**Hand-over after the customer visit: short 10 Gb/s copper links**

The customer fits out server racks and needs a passive SFP+ direct attach copper cable: at least 1 m of cable with a permanent plug at each end, joining two switch or server ports. Volume is 100,000 cables a year. It is a middle-priced product: it competes on price, but a plug that sticks in a port costs them the account.

**What they need**
- 10 Gb/s each way with no amplification. The host must be able to read each end's identity.
- Plugging and unplugging live, by hand, without tools or disturbing neighbours. The release must reset itself.
- Latched, it holds against 90 N on the cable. Releasing and drawing it out takes at most 12.5 N, also in cages that push the plug out with 10 N.
- Earth contact at the cage mouth, 4 to 9 N on each of its four sides, over the cage's tolerance.
- Whatever the user grips ends within 70 mm of the port face, even when pulled, as the rack has doors.
- Cable at most 5 mm thick, dressed round a 25 mm radius.
- At most 100 g complete.
- Indoors, 0 to 70 °C, no cooling air.

**What it fits (SFF-8432, INF-8074; mm)**
- Body 13.55 ±0.25 by 8.55 ±0.15, and 47.5 ±0.2 from cage stop to nose. Cage mouth 14 by 8.95.
- The host connector enters from below: opening at least 11.9 wide, from about 37.1 ahead of the stop.
- Contact tongue 9.2 wide, 1.0 thick, 20 contacts, underside 2.25 above the body's underside, edge 3.2 inside the nose.
- The cage's locking hole takes a tooth within 2.65 by 2.6, 0.65 high, its holding face about 2.5 ahead of the stop.
- Behind the stop nothing is wider than 14. For the first 10 mm, nothing stands more than 2.1 above or 1.4 below the body.

## Design

## What the port leaves us

The standards fix the outside, so the design is about what fits inside 13.55 x 8.55 mm. Three loads matter:

- 90 N on the cable, which must reach the cage without passing through a solder joint.
- 12.5 N at the user's fingers, including a cage that pushes back with 10 N.
- 4 to 9 N of earth contact on each side, over gaps of only 0.225 mm at the sides and 0.2 mm above and below.

Two plugs per cable means 200,000 of most pieces a year, which pays for dies and moulds.

## Choices that set the layout

| Question | Option | Verdict |
|---|---|---|
| What carries the cable's pull? | Grip the jacket | 90 N / 4.6 mm² of PVC = 20 MPa, about its strength. Loses |
| | Crimp the braid between two metal tubes | Chosen; the pairs are not squeezed |
| Where does the release run? | Under the body | 0.2 mm to the cage leaves no room for a strip. Loses |
| | Inside, on the floor | Chosen |
| How does the tooth sink? | Rocker on a pin | On a 5 mm arm, 1 mm of lift tilts the tooth by 11°, so its hole must be larger; it also adds a pin. Loses |
| | Upright latch lifted by ramps | Chosen; the tooth moves straight through a close hole |
| How is the nose closed? | Screws | A 1.5 mm hole with 0.6 mm walls needs 2.7 mm; the side walls there are about 0.8. Loses |
| | Hook under a fixed bridge | Chosen; two screws close the rear |
| What earths the mouth? | Conductive foam | Wiped at every insertion, it tears. Loses |
| | Sprung metal fingers | Chosen |

The lower shell is a tub that carries everything, with a bridge over its nose. A shallow cover hooks under the bridge and swings shut. The seam lies on the cable's axis, 6.2 mm above the underside, so the cable end can be laid in from above.

## Pulling on the cable

A hard tube, 4.0 mm outside, goes under the braid. A brass ferrule over it is crimped to a 4.3 mm bore, squeezing the 0.2 mm braid to 0.15. The ferrule's 7.2 mm flange sits ahead of a 6.0 mm seat, so it cannot pull through: 90 N on 8 mm² is 11 MPa if the whole ring bears.

Half of the seat is in the cover and half in a cradle, which is keyed into the lower shell. From the shell, the load enters the tooth through the front edge of its floor opening: 90 N / (1.2 x 0.9 mm) = 83 MPa, the highest bearing pressure between shell and tooth. The tooth's square face then bears on the cage: 90 / (2.6 x 0.65) = 53 MPa if its whole height bears. Cast zinc yields at about 220 MPa, so it carries both.

## Getting the tooth out again

The user pulls a tab, which draws a steel strip back 3.0 mm. Two 22° ramps on the strip lift the latch. The first 0.2 mm of rise is idle, so that a jogged strap hardly moves the tooth. The lift is 3.0 x tan 22° - 0.2 = 1.01 mm, which takes the 0.65 mm tooth 0.36 mm inside the underside. At 15° the same stroke would lift only 0.60 mm and leave the tooth caught.

The strip's ears then meet the rear wall, and further pull draws the plug out.

Two springs hold the latch down. With 8 working coils of 0.2 mm wire, each gives 0.43 N/mm x 1.85 mm = 0.8 N. The return spring has 11 working coils of 0.3 mm wire: 0.8 N/mm x 2.6 mm = 2.1 N at rest, and 4.5 N when pulled. Without friction the tab needs 4.5 + 2.4 x tan 22° = 5.5 N at full stroke.

The strap runs at least 0.8 mm below the boot, then opens into a ring round the cable. The grip therefore lies above the cable, where fingers reach it between neighbouring plugs.

## Closing the mouth

A clip of 0.16 mm strip lies in a seat 0.25 mm deep, or 0.2 at the sides. It has 22 fingers: eight on top, five on each side and four underneath. The middle of the underside stays clear for the cage's tongue. The fingers stand about 0.5 mm proud and are squeezed about 0.3 mm.

With rigid roots, five side fingers would press with 10 N. The band flexes too and takes about half the travel, so I estimate 4.6 N at the sides and 6.1 N above and below. The braid reaches this earth through a foam gasket round the ferrule, squeezed from 0.7 to 0.45 mm.

## Contacts and pairs

The contacts are gold pads on a 1.0 mm circuit card, which also carries the identity memory. Pads and memory aren't in the model yet, and must be laid out before release. Notches on two ribs fix the card lengthwise. It lies on ledges, under posts with 0.1 mm of play. Two combs hold the pairs in line for soldering, and resin covers the joints. I choose 30 AWG pairs because they keep the cable at 4.5 mm.

## Materials and processes

| Piece | Material | Process | What it asks of the shape |
|---|---|---|---|
| Shells, cradle, latch | Zinc, copper and nickel plated; the latch's nickel carries PTFE | Hot-chamber die casting | Draft, straight pull, cored holes |
| Earth clip | Extra-hard 301 | Progressive die, closed round a mandrel | Bend radius four thicknesses; slits wider than the strip is thick |
| Slider | Spring 301, 0.5 mm | Progressive die | Both ramps in one bend line |
| Ferrule | Brass C260 | Cold forming, crimped on the cable | Straight bore until crimped |
| Support tube | Stainless 304 | Cut from tube, tumbled | Rounded ends that slip under the braid |
| Springs | Stainless 304 | Coiled | Clear of solid length |
| Boot, pull tab | TPU | Moulded over cable and slider | Mould shuts on bare jacket; an eye to key the tab |
| Combs | Clear polycarbonate | Injection moulding | Open grooves, even wall |
| Card | Four-layer FR4 | Etched, routed, reflowed | Ground under the pairs |
| Label | Polyester | Steel-rule die | Rounded corners |

Folded sheet could make the housing. But ledges, guides, stops and the cable seat would then be extra pieces, and casting gives them in the same shot. The bought parts are twinax cable, M1.6 x 10 thread-forming screws, foam tape, resin, grease and the card's components.

## Order of assembly

1. Mould the tabs on the sliders and thread their rings on the cable. Mould the boots on the whole jacket, then strip the ends.
2. Fit ferrule and support tube, crimp, and wind on the gasket. Glue on the combs, solder the pairs and cure the resin.
3. Grease the slider's fork, the latch's guides and the tooth's opening. Lay slider, return spring, cradle and latch in the lower shell.
4. Swing in the cable end, add the latch springs, hook in the cover and drive two screws from below.
5. Snap on the clip, test, and apply the label.

## Check against the brief

| Target | Verdict |
|---|---|
| Body 13.55 x 8.55, 47.5 to nose | Met; draft narrows the underside to 13.44 |
| Connector opening, tongue, tooth | Met as drawn: 11.9 wide below the seam, from 37.1; 9.2 x 1.0 at 2.25; 2.55 x 2.6 x 0.65. Opening and tooth width have at most 0.05 to spare for casting and plating: widen the one, narrow the other |
| Outside the cage | Width met at 13.8. Height open: 2.05 above and 1.4 below leave 0.05 and nothing for tolerance, so the rear block must become shallower |
| Grip within 70 mm | Met at rest: 60.3. Pulled, it is 63.3 plus what the soft, bent tab gains by stretching and straightening, still to be worked out; at 12.5 N that must stay under 6.7 |
| Hold 90 N | To be tested; the metal has margin, the crimp's grip is an estimate of 180 N |
| At most 12.5 N to release and draw out | To be tested; estimated 8.5 to 11 N to release against a 10 N cage, 9 to 12 N to draw out |
| Release resets itself | To be tested; 2.1 N is left at rest |
| Earth contact 4 to 9 N | Missed at the tolerance ends: estimated 3.6 N at the sides of the widest cage, 9.1 N above and below in the lowest |
| Cable 5 mm, 25 mm radius | Thickness met at 4.5; bend to be tested |
| 100 g | To be weighed; estimated 49 g of plugs and 35 g of cable |
| At least 1 m of cable | Met: the coil as drawn takes about 1.2 m from boot to boot |
| Live, by hand, neighbours undisturbed | To be tested; the tab is 13.3 wide, narrower than the plug's rear |
| 10 Gb/s, identity, 0 to 70 °C | To be tested |
| Middle price | Not costed; tools, pieces and assembly are to be priced at 100,000 a year |

**Weak spots**

The model doesn't yet have the change to the clip called for below: it still shows short fingers of thin strip.
- The release depends on grease: dry, a tooth loaded by the cage can cock the latch and lock it. The latch is therefore plated with nickel that carries PTFE, at some cost per piece. Whether that is enough without grease is still to be tested: before release, degreased plugs must come free from a cage that pushes with 10 N.
- The hook is cast flush and wedges only through its plating, so plating thickness sets how tight the nose is. Casting scatter adds to that: hook, bridge and plating need tolerances that always leave a light wedge.
- The clip's travel is short, which is why its force misses at both ends of the cage's tolerance. Before release its fingers must be made longer and higher, of thicker strip, with force, strip stress and the pull to draw the plug out worked out over the whole tolerance.

design.py (build123d, millimetres) builds the pieces and their assembly, and ends with product, the parts list, where each made piece names the folder of its shop programs. Its other words: bodies: what moves as one, the first standing still; joins: how the copies of a body hold; joints: a tree, each at 0 in the pose drawn; flexible: thin and springy; stops: copies that meet at the end of a range; followers: pushed along until they touch; springs: their two ends; cables: drawn only; order: each copy with the way it comes from, and how far; show: about six seconds of the product at work; stands: false if it is held, hung or bolted down; mounted: what a wall, door or bench holds; set: formed after fitting; yearly: how many are made in a year; spec: the ratings, loads, sizes and flows of such a product; tools: tool points with their payload.

FILE: design.py
"""Passive SFP+ direct attach copper cable: two like plugs on a coiled twinax cable.

A plug's frame: x across, y from the cage stop toward the nose, z up from the body's underside.
Pulling the tab draws a slider back; its ramps lift the latch against two springs, and the tooth leaves the cage.
A third spring brings the slider home.
"""

from math import cos, radians, sin, tan

from build123d import *


# Faces that enter an SFP+ cage (SFF-8432)
body_w, body_h, nose_y = 13.55, 8.55, 47.5
mouth_y, mouth_w = 37.1, 11.9  # the opening under the nose takes the host's connector
tooth_y, tooth_l, tooth_w, tooth_tip_w, tooth_h, tooth_land = 2.55, 2.55, 2.6, 1.2, 0.65, 1.0
tooth_corners = [(-tooth_w / 2, tooth_y), (tooth_w / 2, tooth_y), (tooth_tip_w / 2, tooth_y + tooth_l), (-tooth_tip_w / 2, tooth_y + tooth_l)]

# Shells
block_l, block_w = 9.5, 13.8
block_bottom, block_top = -1.4, 10.6
split_z = 6.2  # the seam between the shells, and the cable's axis
bridge_y, seam, nose_taper_l, nose_taper_h, edge_r = 43.5, 0.25, 6.5, 1.6, 0.3
label_y, label_l, label_w, label_t, label_r, label_depth = 26.8, 29.2, 9.6, 0.1, 0.3, 0.2
draft_out, draft_block, draft_in = 0.5, 1.0, 1.5
snug, play, slack, sheet_slack = 0.05, 0.1, 0.15, 0.25  # a side: round the cradle, in seats, where pieces slide, and beside the flaps
room_w, room_y, floor_z, ceiling_z, wall = 11.7, -2.2, 0.9, 7.55, 1.0
rib_x, rib_w = 5.45, 1.7  # ledges and guides along the side walls
hook_l, hook_w, hook_lead, lip_y, lip_t, lip_h = 1.0, 4.0, 0.4, 11.0, 0.8, 1.0
keeper_x, leg_x, leg_ys = 5.1, 4.85, (-1.6, 1.7)
cradle_w, seat_d = 7.2, 6.0

# Two thread-forming M1.6 screws with a small pan head (JCIS 10-70, type 3) shut each plug from underneath
screw_x, screw_y, notch_l = 5.2, -3.9, 3.2
head_d, head_h, cross_l, cross_w, cross_depth = 2.8, 0.8, 1.7, 0.4, 0.6
screw_d, screw_l, screw_pitch, screw_hole_d, pilot_d, pilot_top = 1.6, 10.0, 0.35, 1.9, 1.5, 10.0
screw_z = block_bottom + head_h + snug

# Paddle card for the 20-way SFP connector (INF-8074)
card_z, card_t, card_edge_y, tongue_w, tongue_y = 2.25, 1.0, 44.3, 9.2, 37.8
card_w, card_back_y, card_r, key_y, key_l, key_r = 10.8, 15.0, 0.5, 33.5, 2.0, 0.6
ledges, track_gap = [(15.5, 18.5), (30.5, 36.5)], 0.35
card_top = card_z + card_t

# Cable and its ends
cable_d = 4.5
core_d, braid_t, jacket_y = 3.4, 0.2, -6.0
pair_w, pair_h, pair_root_x, pair_x, pair_bend_y, pair_end_y = 1.6, 1.0, 0.85, 2.4, 7.0, 27.0
wire_d, wire_pitch, drain_x, solder_y, solder_l = 0.25, 0.8, 1.1, 29.0, 1.6  # 30 AWG
former_ys, former_w, former_l, former_h, former_slot = (18.0, 24.5), 8.4, 3.0, 2.0, 1.3
resin_end_y, resin_h, resin_r = 30.6, 1.5, 1.0
sleeve_d, sleeve_t, sleeve_l = 4.0, 0.25, 3.8
ferrule_bore, ferrule_t, ferrule_l, ferrule_flange_d, ferrule_flange_t, ferrule_r = 4.7, 0.4, 4.8, 7.2, 0.6, 0.2
crimp_y, crimp_l, crimp_depth, gasket_t = screw_y, 2.2, 0.2, 0.7
ferrule_y, ferrule_d = room_y + play, ferrule_bore + 2 * ferrule_t
sleeve_y = ferrule_y + ferrule_flange_t  # sleeve, braid and overall foil end flush with the ferrule's flange
ferrule_flange = [(ferrule_d / 2, 0), (ferrule_flange_d / 2, 0), (ferrule_flange_d / 2, ferrule_flange_t)]

# Boot, measured back from the rear block
boot_l, boot_d, boot_tip_d, boot_r, flange_t, flange_h = 10.0, 8.4, 8.2, 0.4, 1.8, 8.6
groove_ats, side_slot_at, groove_w, groove_depth = (3.8, 7.8), 5.8, 0.8, 0.7
anchor_w, anchor_h, anchor_t, boot_flat = 9.0, 6.4, 1.5, 3.35  # the flat underneath clears the tab's strap
anchor_y = -block_l + wall

# EMI collar of extra-hard strip, sunk in a seat; a finger's points are (y, height over the seat): root, crest, heel and tip
collar_t, collar_r, seat_depth, side_seat_depth = 0.16, 0.64, 0.25, 0.2
finger_path = [(4.5, 0), (1.3, 0.57), (0.75, 0.51), (0.25, 0.57)]
collar_l, band_y, finger_slit = 10.4, 4.7, 0.25
peg_x, peg_y, peg_d = 4.5, 8.0, 1.2  # a hole in each flap snaps over a peg, as hard strip takes no deep dimple
top_fingers, top_pitch, side_fingers, side_pitch, under_fingers = 8, 1.5, 5, 1.4, 2
seat_w, seat_h = body_w - 2 * side_seat_depth, body_h - 2 * seat_depth
flap_x = (top_fingers / 2 - under_fingers) * top_pitch + finger_slit / 2  # where each flap ends, under the plug

# Release: slider, latch and springs. At rest the latch stands on the shell, idle_gap above the ramps.
stroke, ramp_angle, ramp_y, ramp_l, idle_gap = 3.0, 22, 4.4, 4.6, 0.2
slider_t, slider_r, fork_y, fork_w, fork_gap, ear_w, ear_l = 0.5, 2.0, 2.1, 8.8, 3.6, 10.8, 1.0
tail_w, tail_y, eye_y, eye_w, eye_l = 5.6, -13.5, -11.7, 3.6, 1.5
latch_y, latch_l, latch_w, latch_lift, saddle_w, saddle_z = 4.6, 3.4, 11.2, 1.2, 4.4, 3.4
spring_d, spring_wire, spring_coils, spring_free = 1.8, 0.2, 8, 6.7
spring_x, spring_z, spring_pocket_d, pip_d, pip_h, pip_angle = 3.9, 2.7, 2.1, 1.1, 0.7, 30
return_d, return_wire, return_coils, return_free, return_l, return_y = 2.3, 0.3, 11, 10.5, 7.9, -8.7
slider_z, slider_top, spring_l = floor_z + slider_t / 2, floor_z + slider_t, ceiling_z - spring_z
roof_z, foot_z = slider_top + slack, slider_top + idle_gap
ear_y = room_y + (split_z - floor_z) * tan(radians(draft_in)) + stroke
ramp_foot_y = ramp_y + slider_t * tan(radians(ramp_angle / 2))
bed_d, window_w, window_ys = return_d + 2 * play, return_d + 2 * slack, (return_y - 2 * slack, return_y + return_l)

# Pull tab, measured back from the head of its strap
tab_y, tab_l, tab_t, strap_w, blend_r = -10.0, 50.3, 1.7, 5.1, 3.0
tab_head_w, tab_head_l, tab_neck_at = 6.8, 4.5, 7.0
ring_at, ring_l, ring_w, ring_band = 20.0, 20.5, 13.3, 2.1
shoulder_at, shoulder_l, grip_w, grip_end_r = 32.8, 3.5, 12.3, 5.0
tab_rise, tab_radii = [(10.5, 0), (22.5, 8.6), (34.5, 10.0)], [8, 12, 2]  # (back, up): under the boot, then over the cable
grip_rib_at, grip_rib_pitch, grip_ribs, grip_rib_l, grip_rib_w, grip_rib_h = 44.0, 3.0, 3, 9.3, 1.2, 0.6
dimples, dimple_d, dimple_depth = [(0, 31.5), (-4.6, 37.3), (4.6, 37.3), (0, 48.8)], 1.6, 0.2
tab_origin = Pos(0, tab_y, slider_z - slack)  # a little under the slider's middle, to clear the boot

plug_x, plug_y, splay = 87.2, 26.0, 5
lying = cable_d / 2
coil = [(180, 84.3, 7.3), (195, 81, 5.7), (210, 79.3, 4.9), (240, 78.3, 4), (270, 79, 2.6), (300, 79.6, lying), (330, 79, lying),
        (360, 77.6, lying), (390, 78.3, lying), (420, 78.6, lying), (450, 79.3, lying), (480, 79.5, lying), (510, 79, lying),
        (540, 77.6, lying), (570, 75.3, lying), (600, 74, lying), (630, 74.3, lying), (660, 74.9, lying), (690, 74.3, lying),
        (720, 73, lying), (750, 73.6, lying), (780, 74, lying), (810, 74.5, lying), (840, 74.5, 2.6), (870, 74.2, 4.4),
        (900, 75, 6.5), (930, 73.5, 6.9), (960, 72, 6.5), (990, 71, 6.2), (1020, 73.7, 6.9), (1050, 78.7, 7), (1065, 81.3, 6.6), (1080, 84.3, 7.4)]
plugs = [Location((side * plug_x, plug_y, -block_bottom), (0, 0, -side * splay)) for side in (-1, 1)]
on_axis = Pos(0, -block_l, split_z)  # where the cable leaves the rear block
STANDING = (Align.CENTER, Align.CENTER, Align.MIN)


def block(width, y0, y1, z0, z1, draft=0.0, r=0.0, x=0.0, mode=Mode.ADD):
    """A rectangle at height z0, extruded to z1 and narrowed by the draft; with x, one on each side."""
    up = 1 if z1 > z0 else -1
    with BuildPart() as prism:
        with BuildSketch(Plane((0, 0, z0), x_dir=(up, 0, 0), z_dir=(0, 0, up))):
            with Locations(*{(side * x, (y0 + y1) / 2) for side in (-1, 1)}):
                Rectangle(width, y1 - y0)
        extrude(amount=abs(z1 - z0), taper=draft)
        if r:
            fillet(prism.edges().filter_by(lambda edge: abs(edge.tangent_at().Z) > 0.5), r)
    add(prism.part, mode=mode)


def cones(x, y, d, z0, z1, draft, mode=Mode.ADD):
    """A round of diameter d at height z0 on each side, narrowed by the draft up or down to z1."""
    with Locations(*[Location((side * x, y, z0), (0 if z1 > z0 else 180, 0, 0)) for side in (-1, 1)]):
        Cone(d / 2, d / 2 - abs(z1 - z0) * tan(radians(draft)), abs(z1 - z0), align=STANDING, mode=mode)


def bore(d, y0, y1, z):
    """Cuts a round along the plug, with its axis at height z."""
    with Locations(Location((0, y0, z), (-90, 0, 0))):
        Cylinder(d / 2, y1 - y0, align=STANDING, mode=Mode.SUBTRACT)


def cut_across(*corners, width=2 * body_w):
    """Cuts a side-view polygon (y, z) across the plug."""
    with BuildSketch(Plane.YZ) as side:
        Polygon(*corners, align=None)
    extrude(side.sketch, width / 2, both=True, mode=Mode.SUBTRACT)


def tube(d, thickness, length):
    with BuildPart() as piece:
        with BuildSketch():
            Circle(d / 2)
            Circle(d / 2 - thickness, mode=Mode.SUBTRACT)
        extrude(amount=length)
    return piece.part


def edges_at(builder, z):
    return builder.edges().filter_by(Plane.XY).filter_by_position(Axis.Z, z - 0.01, z + 0.01)


def bent_strip(points, thickness, radius):
    """The side view of a strip whose lower face runs back through the points (y, z)."""
    with BuildSketch(Plane.YZ) as side:
        with BuildLine():
            FilletPolyline(*points, radius=radius)
            offset(amount=thickness, side=Side.RIGHT)
        make_face()
    return side.sketch


def tooth_outline(gap=0.0):
    with BuildSketch() as plan:
        Polygon(*tooth_corners, align=None)
        if gap:
            offset(amount=gap)
    return plan.sketch


def waist(d, zero_y=0.0):
    """The dip of the crimp in a diameter d: points (radius, y - zero_y), from the front backward."""
    steps = [(0, crimp_l / 2 + crimp_depth), (crimp_depth, crimp_l / 2), (crimp_depth, -crimp_l / 2), (0, -crimp_l / 2 - crimp_depth)]
    return [(d / 2 - sunk, crimp_y + ahead - zero_y) for sunk, ahead in steps]


def mouth(mode):
    block(mouth_w + 2 * ceiling_z * tan(radians(draft_out)), mouth_y, nose_y + 1, 0, ceiling_z, draft_out, mode=mode)


def shell_half(end_y, body_z, block_z, room_z, room_end_y):
    """What both shells share, from the seam outward: collar seat, body, rear block and room."""
    seat_z = body_z - seat_depth if body_z > split_z else body_z + seat_depth
    with BuildPart() as half:
        block(seat_w, -1, collar_l + 1, split_z, seat_z, draft_out)
        fillet(edges_at(half, seat_z).filter_by(Axis.Y), collar_r)
        block(body_w, collar_l + play, end_y, split_z, body_z, draft_out)
        fillet(edges_at(half, body_z).filter_by(Axis.Y), edge_r)
        block(block_w, -block_l, 0, split_z, block_z, draft_block)
        fillet(edges_at(half, block_z).filter_by(Axis.Y), edge_r)
        block(room_w, room_y, room_end_y, split_z, room_z, draft_in, mode=Mode.SUBTRACT)
        fillet(edges_at(half, room_z).filter_by(Axis.Y), edge_r)
    return half.part


def cable_seat(up):
    """Cuts the round seat for boot and gasket, and the groove for the boot's anchor, above (1) or below (-1) the seam."""
    bore(seat_d, -block_l - 1, room_y + play, split_z)
    block(anchor_w, anchor_y, anchor_y + anchor_t, split_z, split_z + up * anchor_h / 2, draft_in, mode=Mode.SUBTRACT)


def make_bottom_shell():
    with BuildPart() as shell:
        add(shell_half(nose_y, 0, block_bottom, floor_z, mouth_y + wall))
        # Sill, ledges and keys for the card
        block(mouth_w, mouth_y - wall, mouth_y + wall, floor_z, card_z - track_gap, draft_in)
        for y0, y1 in ledges:
            block(rib_w, y0, y1, floor_z, card_z, draft_in, x=rib_x)
        block(rib_w, key_y - key_l / 2, key_y + key_l / 2, card_z, card_top - play, draft_in, key_r, rib_x)
        # Nose: a bridge on top, open underneath, with tapered walls that lead into the cage
        block(body_w, bridge_y, nose_y, split_z, body_h, draft_out)
        fillet(edges_at(shell, body_h).filter_by_position(Axis.Y, bridge_y + 1, nose_y), edge_r)
        mouth(Mode.SUBTRACT)
        cut_across((nose_y - nose_taper_l, 0), (nose_y, 0), (nose_y, nose_taper_h))
        # Pegs for the collar's flaps; between them a land for the cage's tongue, and in it the tooth's opening
        cones(peg_x, peg_y, peg_d, seat_depth, 0, draft_in)
        block(2 * (flap_x - sheet_slack), -1, collar_l + 1, seat_depth, 0, draft_in)
        extrude(tooth_outline(play), floor_z, mode=Mode.SUBTRACT)
        # Latch guides with a pad for its feet between them; the rear pair also stops the slider's ears
        guide_y = latch_y + latch_l / 2 + slack
        block(rib_w, guide_y, guide_y + wall, floor_z, split_z, draft_out, x=rib_x)
        block(rib_w, ear_y + ear_l, latch_y - latch_l / 2 - slack, floor_z, split_z, draft_out, x=rib_x)
        block(rib_w, ear_y + ear_l, guide_y + wall, floor_z, foot_z, draft_out, x=rib_x)
        # Trench and keyways for the cradle; under it the channel for the slider's tail and the bed of its spring
        block(cradle_w + 2 * snug, -block_l - 1, room_y + 1, split_z, roof_z, draft_in, mode=Mode.SUBTRACT)
        block(anchor_w, anchor_y, anchor_y + anchor_t, split_z, roof_z, draft_in, mode=Mode.SUBTRACT)
        block(tail_w + 2 * slack, -block_l - 1, room_y + 1, roof_z, floor_z, draft_in, mode=Mode.SUBTRACT)
        bore(bed_d, return_y, return_y + return_l + play, slider_z)
        # Notches for the screws' heads, and their holes
        block(2 * notch_l, screw_y - notch_l / 2, screw_y + notch_l / 2, block_bottom, screw_z, draft_in, edge_r, screw_x + notch_l / 2, Mode.SUBTRACT)
        cones(screw_x, screw_y, screw_hole_d, split_z, screw_z, draft_out, Mode.SUBTRACT)
    return shell.part


def make_top_shell():
    end_y, hook_y = bridge_y - seam, bridge_y + hook_l
    with BuildPart() as shell:
        add(shell_half(end_y, body_h, block_top, ceiling_z, end_y - wall))
        block(label_w, label_y - label_l / 2, label_y + label_l / 2, body_h, body_h - label_depth, r=label_r, mode=Mode.SUBTRACT)
        # A hook under the bridge's springy middle: flush as cast, it wedges once plated as the shell is swung shut
        block(hook_w, end_y - wall / 2, hook_y, split_z, ceiling_z, draft_out, edge_r)
        cut_across((hook_y - hook_lead, ceiling_z), (hook_y, ceiling_z), (hook_y, ceiling_z - hook_lead))
        # The cable's seat, room for the ferrule's flange, and cored holes in which the screws form their threads
        cable_seat(1)
        block(ferrule_flange_d + 2 * edge_r, room_y, -wall, split_z, split_z + ferrule_flange_d / 2 + play, draft_in, mode=Mode.SUBTRACT)
        cones(screw_x, screw_y, pilot_d, split_z, pilot_top, draft_block, Mode.SUBTRACT)
        # Lips that lap the seam, posts that keep the card on its ledges, and a wall that closes the nose
        block(lip_t, lip_y, mouth_y - wall / 2, ceiling_z, split_z - lip_h, draft_in, x=(room_w - lip_t) / 2 - play)
        block(lip_t, lip_y, mouth_y - wall / 2, ceiling_z, split_z, draft_in, x=room_w / 2)
        for y0, y1 in ledges:
            block(wall, y0, y1, ceiling_z, card_top + play, draft_in, x=keeper_x)
        block(card_w, mouth_y - wall, mouth_y, ceiling_z, card_top + track_gap, draft_in)
        # Legs that keep the slider's ears down, and pointed pips that find the springs
        block(rib_w, *leg_ys, ceiling_z, roof_z, draft_in, x=leg_x)
        cones(spring_x, latch_y, pip_d, ceiling_z, ceiling_z - pip_h, pip_angle)
    return shell.part


def make_cradle():
    """The lower half of the cable's seat. It roofs the slider's tail and its spring, and the top shell bears on it"""
    with BuildPart() as cradle:
        block(cradle_w, -block_l, room_y, split_z, roof_z, draft_in)
        block(anchor_w - 2 * snug, anchor_y + snug, anchor_y + anchor_t - snug, split_z, roof_z, draft_in)
        cable_seat(-1)
        bore(bed_d, return_y, room_y, slider_z)
    return cradle.part


def make_screw():
    with BuildPart() as screw:
        Cylinder(head_d / 2, head_h, align=STANDING)
        fillet(edges_at(screw, head_h), head_h / 2)
        with Locations((0, 0, -screw_l)):
            Cylinder(screw_d / 2, screw_l, align=STANDING)
        chamfer(edges_at(screw, -screw_l), screw_pitch / 2)
        with BuildSketch(Plane.XY.offset(head_h)):
            Rectangle(cross_l, cross_w)
            Rectangle(cross_w, cross_l)
        extrude(amount=-cross_depth, mode=Mode.SUBTRACT)
    return screw.part


def make_latch():
    top_z = ceiling_z - latch_lift
    grow = (top_z - foot_z) * tan(radians(draft_out))
    with BuildPart() as latch:
        # Two spring towers with a saddle for the pairs; between its flat feet it is sloped for the ramps
        block(latch_w + 2 * grow, latch_y - latch_l / 2 - grow, latch_y + latch_l / 2 + grow, top_z, foot_z, draft_out, edge_r)
        block(saddle_w, latch_y - latch_l, latch_y + latch_l, top_z, saddle_z, draft_in, mode=Mode.SUBTRACT)
        cones(spring_x, latch_y, spring_pocket_d, top_z, spring_z, draft_block, Mode.SUBTRACT)
        cut_across((ramp_y, foot_z), (ramp_y + ramp_l, foot_z), (ramp_y + ramp_l, foot_z + ramp_l * tan(radians(ramp_angle))), width=fork_w + 2 * sheet_slack)
        # The tooth that enters the cage's tongue, with its lead-in
        extrude(tooth_outline().moved(Pos(0, 0, -tooth_h)), saddle_z + tooth_h)
        cut_across((tooth_y + tooth_land, -tooth_h), (tooth_y + tooth_l, -tooth_h), (tooth_y + tooth_l, 0))
    return latch.part


def slider_outline(prong_end_y):
    """The slider seen from above: a tail, ears, and two prongs."""
    side = [(tail_w / 2, tail_y), (tail_w / 2, ear_y), (ear_w / 2, ear_y), (ear_w / 2, ear_y + ear_l), (fork_w / 2, ear_y + ear_l),
            (fork_w / 2, prong_end_y), (fork_gap / 2, prong_end_y), (fork_gap / 2, fork_y)]
    return side + [(-x, y) for x, y in reversed(side)]


def make_slider():
    tip = (ramp_foot_y + ramp_l * cos(radians(ramp_angle)), floor_z + ramp_l * sin(radians(ramp_angle)))
    with BuildPart() as slider:
        extrude(bent_strip([tip, (ramp_foot_y, floor_z), (tail_y, floor_z)], slider_t, slider_r + slider_t), ear_w, both=True)
        with BuildSketch() as plan:
            Polygon(*slider_outline(tip[0] + 1), align=None)
            with Locations((0, sum(window_ys) / 2)):  # the return spring lies in this window
                Rectangle(window_w, window_ys[1] - window_ys[0], mode=Mode.SUBTRACT)
            fillet(plan.vertices(), slider_t / 2)
            with Locations((0, eye_y)):  # the tab is moulded through this eye
                SlotOverall(eye_w, eye_l, mode=Mode.SUBTRACT)
        extrude(amount=body_h, mode=Mode.INTERSECT)
    return slider.part

def make_pull_tab(on_slider=True):
    path = [(-1, 0), *tab_rise, (tab_l + 1, tab_rise[-1][1])]
    grip_z = path[-1][1] + tab_t / 2
    with BuildPart() as tab:
        # Strap, ring and grip, seen from above and from the side
        with BuildSketch(Plane.XY.offset(-tab_t)) as plan:
            side = [(tab_head_w / 2, 0), (tab_head_w / 2, -tab_head_l), (strap_w / 2, -tab_neck_at),
                    (strap_w / 2, -shoulder_at), (grip_w / 2, -shoulder_at - shoulder_l), (grip_w / 2, -tab_l)]
            Polygon(*[(-x, y) for x, y in side], *reversed(side), align=None)
            fillet(plan.vertices().group_by(Axis.Y)[0], grip_end_r)
            with Locations((0, -ring_at)):
                Ellipse(ring_w / 2, ring_l / 2)
            fillet(plan.vertices().filter_by(lambda v: -shoulder_at - shoulder_l - 1 < v.Y < -1 and abs(v.Y + ring_at) > 1), blend_r)
            with Locations((0, -ring_at)):
                Ellipse(ring_w / 2 - ring_band, ring_l / 2 - ring_band, mode=Mode.SUBTRACT)
        extrude(amount=2 * grip_z)
        extrude(bent_strip([(-back, up - tab_t / 2) for back, up in path], tab_t, tab_radii), ring_w, both=True, mode=Mode.INTERSECT)
        # Ribs and dimples
        with BuildSketch(Plane.XY.offset(grip_z)):
            with Locations((0, -grip_rib_at)), GridLocations(0, grip_rib_pitch, 1, grip_ribs):
                SlotOverall(grip_rib_l, grip_rib_w)
        extrude(amount=grip_rib_h)
        fillet(edges_at(tab, grip_z + grip_rib_h), grip_rib_w / 3)
        for x, back in dimples:
            top = tab.part.find_intersection_points(Axis((x, -back, 2 * grip_z), (0, 0, -1)))[0][0]
            with Locations(top - (0, 0, dimple_depth)):
                Cylinder(dimple_d / 2, tab_t, align=STANDING, mode=Mode.SUBTRACT)
        if on_slider:
            add(make_slider().moved(tab_origin.inverse()), mode=Mode.SUBTRACT)
    return tab.part

def finger_offsets():
    """The middles of the collar's fingers, along its top, a side and a flap."""
    top = [(k - (top_fingers - 1) / 2) * top_pitch for k in range(top_fingers)]
    side = [(k - (side_fingers - 1) / 2) * side_pitch for k in range(side_fingers)]
    return top, side, top[:under_fingers]


def make_collar():
    """A spring clip whose flaps snap over the bottom shell's pegs. One half is drawn and mirrored."""
    top, side, under = finger_offsets()
    finger = bent_strip([(collar_l, 0), *finger_path], collar_t, collar_r + collar_t)
    rows = [(0, seat_h, [x for x in top if x > 0], top_pitch), (90, seat_w, side, side_pitch), (180, seat_h, under, top_pitch)]
    with BuildPart() as collar:
        with BuildSketch(Plane.XZ.offset(-collar_l)):
            with BuildLine():
                FilletPolyline((0, body_h - seat_depth), (seat_w / 2, body_h - seat_depth), (seat_w / 2, seat_depth), (flap_x, seat_depth), radius=collar_r)
                offset(amount=collar_t, side=Side.LEFT)
            make_face()
        extrude(amount=collar_l - band_y)
        for angle, across, offsets, pitch in rows:
            for middle in offsets:
                place = Pos(0, 0, body_h / 2) * Rot(0, angle, 0) * Pos(middle, 0, across / 2)
                extrude(finger.moved(place), (pitch - finger_slit) / 2, both=True)
        with Locations((peg_x, peg_y)):
            Cylinder(peg_d / 2 + play, wall, mode=Mode.SUBTRACT)
        mirror(about=Plane.YZ)
    return collar.part


def make_boot(on_cable=True):
    with BuildPart() as boot:
        # A ribbed sleeve: two ring grooves, and between them a slot on each side
        with BuildSketch() as section:
            Polygon((0, 0), (0, -boot_l), (boot_tip_d / 2, -boot_l), (boot_d / 2, 0), align=None)
            with Locations(*[(boot_d / 2, -back) for back in groove_ats]):
                Rectangle(2 * groove_depth, groove_w, mode=Mode.SUBTRACT)
            fillet(section.vertices().filter_by(lambda v: v.X > boot_tip_d / 2 - play and v.Y < -flange_t), boot_r)
        revolve(axis=Axis.Y)
        block(2 * groove_depth, -side_slot_at - groove_w / 2, -side_slot_at + groove_w / 2, -boot_d, boot_d, x=boot_d / 2, mode=Mode.SUBTRACT)
        for up in (-1, 1):
            block(body_w, -flange_t, 0, 0, up * flange_h / 2, draft_out)
            block(anchor_w, wall, wall + anchor_t, 0, up * anchor_h / 2, draft_in)  # lies in the shells' groove
        with BuildSketch(Plane.XZ.offset(flange_t / 2)):
            Circle(seat_d / 2)
        extrude(amount=-flange_t / 2 - wall - anchor_t / 2)
        split(bisect_by=Plane.XY.offset(-boot_flat))
        if on_cable:
            add(make_cable_end(), mode=Mode.SUBTRACT)
    return boot.part


def make_ferrule(crimped=True):
    """A crimp sleeve along z, its flange standing on z = 0"""
    outside, inside = (waist(d, ferrule_y) if crimped else [] for d in (ferrule_d, ferrule_bore))
    with BuildPart() as ferrule:
        with BuildSketch(Plane.XZ):
            Polygon((ferrule_d / 2, -ferrule_l), *reversed(outside), *ferrule_flange,
                    (ferrule_bore / 2, ferrule_flange_t), *inside, (ferrule_bore / 2, -ferrule_l), align=None)
        revolve(axis=Axis.Z)
        fillet(edges_at(ferrule, 0).filter_by(GeomType.CIRCLE), ferrule_r)
    return ferrule.part


def make_sleeve():
    """A hard tube under the braid: it bears the crimp, so that the pairs don't"""
    return tube(sleeve_d, sleeve_t, sleeve_l)


def make_gasket():
    """Conductive foam in the ferrule's waist, drawn free: the seat squeezes it by a third, and it bonds the braid to the shells"""
    return tube(ferrule_d - 2 * crimp_depth + 2 * gasket_t, gasket_t, crimp_l)


def make_cable_end():
    """The straight end of the jacket, inside the boot."""
    with BuildPart() as end:
        with BuildSketch(Plane.XZ.offset(boot_l)):
            Circle(cable_d / 2)
        extrude(amount=-boot_l - block_l - jacket_y)
    return end.part


def make_braid():
    """The cable's braid, spread over the sleeve and squeezed by the crimp"""
    inside = [(core_d / 2, jacket_y), (sleeve_d / 2, sleeve_y - sleeve_l), (sleeve_d / 2, sleeve_y)]
    with BuildPart() as braid:
        with BuildSketch():
            Polygon(*inside, *[(r + braid_t, y) for r, y in reversed(inside)], align=None)
            Polygon(*waist(ferrule_bore), align=None, mode=Mode.SUBTRACT)
        revolve(axis=Axis.Y)
    return braid.part


def make_pairs():
    """The cable's two foil-wrapped pairs, from the jacket down onto the card"""
    start, end, steps = Vector(pair_root_x, pair_bend_y, split_z), Vector(pair_x, card_back_y, card_top + pair_h / 2), 6
    with BuildPart() as pairs:
        for k in range(steps + 1):
            middle = start + (end - start) * sin(radians(90 * k / steps)) ** 2
            with BuildSketch(Plane.XZ.offset(-start.Y - (end.Y - start.Y) * k / steps)):
                with Locations((middle.X, middle.Z)):
                    SlotOverall(pair_w, pair_h)
        loft()
        faces = pairs.faces().sort_by(Axis.Y)
        extrude(faces[0], pair_bend_y - sleeve_y, dir=(0, -1, 0))
        extrude(faces[-1], pair_end_y - card_back_y, dir=(0, 1, 0))
        mirror(about=Plane.YZ)
        with BuildSketch(Plane.XZ.offset(-jacket_y)):
            with Locations((0, split_z)):
                Circle(core_d / 2)
        extrude(amount=jacket_y - sleeve_y)
    return pairs.part


def make_card():
    with BuildPart() as card:
        with BuildSketch() as plan:
            side = [(card_w / 2, card_back_y), (card_w / 2, tongue_y - (card_w - tongue_w) / 2), (tongue_w / 2, tongue_y), (tongue_w / 2, card_edge_y)]
            Polygon(*side, *[(-x, y) for x, y in reversed(side)], align=None)
            fillet(plan.vertices(), card_r)
            with Locations((-rib_x, key_y), (rib_x, key_y)):
                RectangleRounded(rib_w + 2 * play, key_l + 2 * play, key_r + play, mode=Mode.SUBTRACT)
        extrude(amount=card_t)
    return card.part


def make_former():
    """A comb that is glued on the pairs, and places them on the card for soldering"""
    with BuildPart() as former:
        block(former_w, -former_l / 2, former_l / 2, 0, former_h, draft_in, edge_r)
        block(pair_w + snug, -former_l, former_l, 0, pair_h, draft_in, x=pair_x, mode=Mode.SUBTRACT)
        block(former_slot, -former_l, former_l, 0, pair_h, draft_in, mode=Mode.SUBTRACT)
    return former.part


def make_resin():
    """The bead of resin that buries the pairs' ends, the bare wires and their joints"""
    with BuildPart() as resin:
        block(former_w, former_ys[-1] + former_l / 2, resin_end_y, card_top, card_top + resin_h, r=resin_r)
        fillet(edges_at(resin, card_top + resin_h), resin_h / 2)
        add(make_pairs(), mode=Mode.SUBTRACT)
    return resin.part


def make_spring():
    return tube(spring_d, spring_wire, spring_l)


def make_return_spring():
    return tube(return_d, return_wire, return_l)


def make_label():
    with BuildPart() as label:
        block(label_w - 2 * play, -label_l / 2 + play, label_l / 2 - play, 0, label_t, r=label_r)
    return label.part


def at(plug, x, y, z):
    return tuple((plug * Pos(x, y, z)).position)


def way(plug, x, y, z):
    return tuple(Vector(at(plug, x, y, z)) - plug.position)


def cable_run():
    """The cable from boot to boot, through both tabs' rings."""
    left, right = (Vector(at(plug, 0, -block_l - boot_l, split_z)) for plug in plugs)
    points = [left, *(Vector(r * cos(radians(a)), r * sin(radians(a)), z) for a, r, z in coil), right]
    between = [tuple(((b - a).normalized() + (c - b).normalized()).normalized()) for a, b, c in zip(points, points[1:], points[2:])]
    headings = [way(plugs[0], 0, -1, 0), *between, way(plugs[1], 0, 1, 0)]
    return {"d": cable_d, "finish": "black rubber", "through": [["frame", tuple(point), heading] for point, heading in zip(points, headings)]}


def bare_wires(plug):
    """Two conductors and a drain from each pair to their pads. One plug's transmit pair (-x) is the other's receive pair (+x)."""
    ahead = way(plug, 0, 1, 0)
    runs = [(x, x) for x in (pair_x - wire_pitch / 2, pair_x + wire_pitch / 2)] + [(pair_x - pair_w / 2, drain_x)]
    return [{"d": wire_d, "finish": "silver", "through": [
        ["frame", at(plug, side * x0, pair_end_y, card_top + pair_h / 2), ahead],
        *(["frame", at(plug, side * x1, solder_y + end * solder_l / 2, card_top + wire_d / 2), ahead] for end in (-1, 1))]}
        for side in (-1, 1) for x0, x1 in runs]


def plug_order(n, plug):
    up, down, back = [0, 0, 1], [0, 0, -1], way(plug, 0, -1, 0)
    both = (2 * n - 1, 2 * n)

    def swung_in(y, z):
        return {"turn": {"at": at(plug, 0, y, z), "axis": way(plug, -1, 0, 0), "angle": 8}, "path": [way(plug, 0, -1.5, 0), [0, 0, 20]]}

    return [
        {"put": [f"Bottom shell-{n}"], "from": up, "travel": 20},
        # Tab and boot have no way in: each is moulded in place. The tab's ring is threaded on the cable first
        {"group": f"release {n}", "steps": [{"put": [f"Slider-{n}"]}, {"put": [f"Pull tab-{n}"], "from": back, "travel": 10}]},
        # Both faces of the slider's fork, the latch's guides and the tooth's opening get a film of silicone-free PTFE grease.
        {"put": [f"@release {n}"], "from": up, "travel": 20},
        {"put": [f"Return spring-{n}"], "from": up, "travel": 15},
        {"put": [f"Cradle-{n}"], "from": up, "travel": 15},
        {"put": [f"Latch-{n}"], "from": up, "travel": 20},
        # The boot is moulded on the whole jacket. Only then is the end stripped, and ferrule and sleeve go on over the pairs.
        {"group": f"cable end {n}", "steps": [
            {"put": [f"Cable end-{n}", f"Braid-{n}", f"Pairs-{n}"]},
            {"put": [f"Boot-{n}"], "from": back, "travel": 20},
            {"put": [f"Ferrule-{n}"], "along": f"Pairs-{n}"},
            {"put": [f"Support sleeve-{n}"], "along": f"Pairs-{n}"},
            {"put": [f"Shield gasket-{n}"], "in_place": "wound"},
            {"put": [f"Pair former-{k}" for k in both], "from": up, "travel": 10},
            {"put": [f"Paddle card-{n}"], "from": down, "travel": 10},
            {"put": [f"Resin-{n}"], "in_place": "poured"}]},
        {"put": [f"@cable end {n}"], **swung_in(card_edge_y, card_top)},
        {"put": [f"Latch spring-{k}" for k in both], "from": up, "travel": 15},
        {"put": [f"Top shell-{n}"], **swung_in(bridge_y, ceiling_z)},
        {"put": [f"Screw-{k}" for k in both], "from": down, "travel": 15},
        {"put": [f"EMI collar-{n}"], "from": up, "travel": 20},  # its flaps are held apart until they are past the shells
        {"put": [f"Label-{n}"], "from": up, "travel": 5},
    ]


if __name__ == "__main__":
    bottom_shell, top_shell, collar, label = make_bottom_shell(), make_top_shell(), make_collar(), make_label()
    latch, spring, slider, pull_tab = make_latch(), make_spring(), make_slider(), make_pull_tab()
    boot, ferrule, card, former = make_boot(), make_ferrule(), make_card(), make_former()
    cable_end, braid, pairs = make_cable_end(), make_braid(), make_pairs()
    cradle, return_spring, screw = make_cradle(), make_return_spring(), make_screw()
    sleeve, gasket, resin = make_sleeve(), make_gasket(), make_resin()
    forward = Rot(-90, 0, 0)  # lays a round piece along the plug
    assembly = Compound(children=[
        *[plug * bottom_shell for plug in plugs],  # Bottom shell
        *[plug * top_shell for plug in plugs],  # Top shell
        *[plug * cradle for plug in plugs],  # Cradle
        *[plug * Pos(x, screw_y, screw_z) * Rot(180, 0, 0) * screw for plug in plugs for x in (-screw_x, screw_x)],  # Screw
        *[plug * collar for plug in plugs],  # EMI collar
        *[plug * Pos(0, label_y, body_h - label_depth) * label for plug in plugs],  # Label
        *[plug * latch for plug in plugs],  # Latch
        *[plug * Pos(x, latch_y, spring_z) * spring for plug in plugs for x in (-spring_x, spring_x)],  # Latch spring
        *[plug * slider for plug in plugs],  # Slider
        *[plug * Pos(0, return_y, slider_z) * forward * return_spring for plug in plugs],  # Return spring
        *[plug * tab_origin * pull_tab for plug in plugs],  # Pull tab
        *[plug * on_axis * boot for plug in plugs],  # Boot
        *[plug * Pos(0, ferrule_y, split_z) * forward * ferrule for plug in plugs],  # Ferrule
        *[plug * Pos(0, sleeve_y - sleeve_l, split_z) * forward * sleeve for plug in plugs],  # Support sleeve
        *[plug * Pos(0, crimp_y - crimp_l / 2, split_z) * forward * gasket for plug in plugs],  # Shield gasket
        *[plug * Pos(0, 0, card_z) * card for plug in plugs],  # Paddle card
        *[plug * Pos(0, y, card_top) * former for plug in plugs for y in former_ys],  # Pair former
        *[plug * resin for plug in plugs],  # Resin
        *[plug * on_axis * cable_end for plug in plugs],  # Cable end
        *[plug * Pos(0, 0, split_z) * braid for plug in plugs],  # Braid
        *[plug * pairs for plug in plugs],  # Pairs
    ])

ends = list(enumerate(plugs, 1))
twinax = "twinax cable, 2 shielded pairs 30 AWG, 100 ohm, braid, PVC jacket 4.5 mm"
product = {
    "name": "SFP+ direct attach copper cable",
    "yearly": 100000,
    "pieces": {
        "Bottom shell": {"folder": "bottom_shell", "material": "zinc", "finish": "nickel"},
        "Top shell": {"folder": "top_shell", "material": "zinc", "finish": "nickel"},
        "Cradle": {"folder": "cradle", "material": "zinc", "finish": "nickel"},
        "Screw": {"bought": "thread-forming screw M1.6 x 10, pan head 2.8, cross recess", "material": "steel", "finish": "nickel", "grams": 0.2,
                  "threads": [{"male": True, "d": screw_d, "pitch": -screw_pitch, "from": [0, 0, 0], "to": [0, 0, -screw_l]}]},
        "EMI collar": {"folder": "collar", "material": "stainless spring steel 301", "finish": "stainless steel", "flexible": True},
        "Label": {"folder": "label", "material": "PET", "finish": "white plastic"},
        "Latch": {"folder": "latch", "material": "zinc", "finish": "nickel"},  # this nickel carries PTFE, so that the latch slides if its grease is lost
        "Latch spring": {"folder": "spring", "material": "stainless steel 304", "finish": "stainless steel"},
        "Slider": {"folder": "slider", "material": "stainless spring steel 301", "finish": "stainless steel"},
        "Return spring": {"folder": "return_spring", "material": "stainless steel 304", "finish": "stainless steel"},
        "Pull tab": {"folder": "pull_tab", "material": "TPU", "finish": "#4f9bdc plastic"},
        "Boot": {"folder": "boot", "material": "TPU", "finish": "black rubber"},
        "Ferrule": {"folder": "ferrule", "material": "brass C260", "finish": "brass", "set": True},
        "Support sleeve": {"folder": "sleeve", "material": "stainless steel 304", "finish": "stainless steel"},
        "Shield gasket": {"bought": "conductive foam tape 0.7 thick, conductive adhesive", "material": "foam", "finish": "grey rubber", "grams": 0.01},
        "Paddle card": {"folder": "card", "material": "FR4", "finish": "green plastic"},
        "Pair former": {"folder": "former", "material": "PC", "finish": "clear"},
        "Resin": {"bought": "UV-curing potting resin", "material": "acrylic", "finish": "clear", "grams": 0.05},
        "Cable end": {"bought": twinax, "material": "PVC", "finish": "black rubber", "grams": 0.5},
        "Braid": {"bought": twinax, "material": "copper", "finish": "tin", "grams": 0.1},
        "Pairs": {"bought": twinax, "material": "copper", "finish": "#2aa5d8 plastic", "grams": 0.2},
    },
    "bodies": {"frame": ["Bottom shell-1"],
               **{f"slider {n}": [f"Slider-{n}", f"Pull tab-{n}"] for n, _ in ends},
               **{f"latch {n}": [f"Latch-{n}"] for n, _ in ends}},
    # Of the pairs, only the bare conductors and drains are soldered
    "joins": [[f"{a}-{n}", f"{b}-{n}", how] for n, _ in ends for a, b, how in [
        ("EMI collar", "Bottom shell", "snap"), ("Label", "Top shell", "glue"), ("Pull tab", "Slider", "overmould"), ("Boot", "Cable end", "overmould"),
        ("Ferrule", "Braid", "crimp"), ("Support sleeve", "Braid", "crimp"), ("Shield gasket", "Ferrule", "glue"),
        ("Pairs", "Paddle card", "solder"), ("Resin", "Paddle card", "glue"), ("Resin", "Pairs", "glue")]]
    + [[f"Pair former-{k}", f"{b}-{n}", "glue"] for n, _ in ends for k in (2 * n - 1, 2 * n) for b in ("Pairs", "Paddle card")],
    "joints": [joint for n, plug in ends for joint in (
        {"name": f"pull {n}", "type": "slide", "on": "frame", "moves": f"slider {n}",
         "at": at(plug, 0, 0, floor_z), "axis": way(plug, 0, -1, 0), "range": [0, stroke]},
        {"name": f"tooth {n}", "type": "slide", "on": "frame", "moves": f"latch {n}",
         "at": at(plug, 0, latch_y, foot_z), "axis": [0, 0, 1], "range": [0, latch_lift]})],
    "stops": [{"joint": f"pull {n}", "at": end, "between": [f"Slider-{n}", f"Bottom shell-{n}"]} for n, _ in ends for end in (0, stroke)]
    + [{"joint": f"tooth {n}", "at": end, "between": [f"Latch-{n}", f"{shell} shell-{n}"]} for n, _ in ends for end, shell in ((0, "Bottom"), (latch_lift, "Top"))],
    "followers": [{"joint": f"tooth {n}", "between": [f"Latch-{n}", f"Slider-{n}"], "toward": -1} for n, _ in ends],
    "springs": [{"copy": f"Latch spring-{k}", "from": [f"latch {n}", at(plug, x, latch_y, spring_z)], "to": ["frame", at(plug, x, latch_y, ceiling_z)]}
                for n, plug in ends for k, x in ((2 * n - 1, -spring_x), (2 * n, spring_x))]
    + [{"copy": f"Return spring-{n}", "from": ["frame", at(plug, 0, return_y, slider_z)], "to": [f"slider {n}", at(plug, 0, return_y + return_l, slider_z)]}
       for n, plug in ends],
    "cables": [cable_run(), *(wire for plug in plugs for wire in bare_wires(plug))],
    "order": [step for n, plug in ends for step in plug_order(n, plug)],
    "show": [{"move": {f"pull {n}": to}, "seconds": 1.5} for n, _ in ends for to in (stroke, 0)],
    "stands": False, "mounted": ["Bottom shell-1", "Bottom shell-2"],
    "spec": {"mates": [["Bottom shell-1", "SFP module"]],
             "swap": {"pull": way(plugs[0], 0, -1, 0), "grip": "Pull tab-1", "release": "pull 1", "tools": False},
             "work": [{"drive": "pull 1", "by": "finger", "out": "tooth 1", "travel": round(stroke * tan(radians(ramp_angle)) - idle_gap, 2)}],
             "loads": [{"joint": "pull 1", "newtons": 12.5},  # extraction, then latched retention (SFF-8432)
                       {"on": "Latch-1", "newtons": 90, "way": way(plugs[0], 0, 1, 0), "at": at(plugs[0], 0, tooth_y, -tooth_h / 2)},
                       {"on": "Braid-1", "newtons": 90, "way": way(plugs[0], 0, -1, 0)}],
             "volts": 3.3, "watts": 0.03, "grams": 85},
}
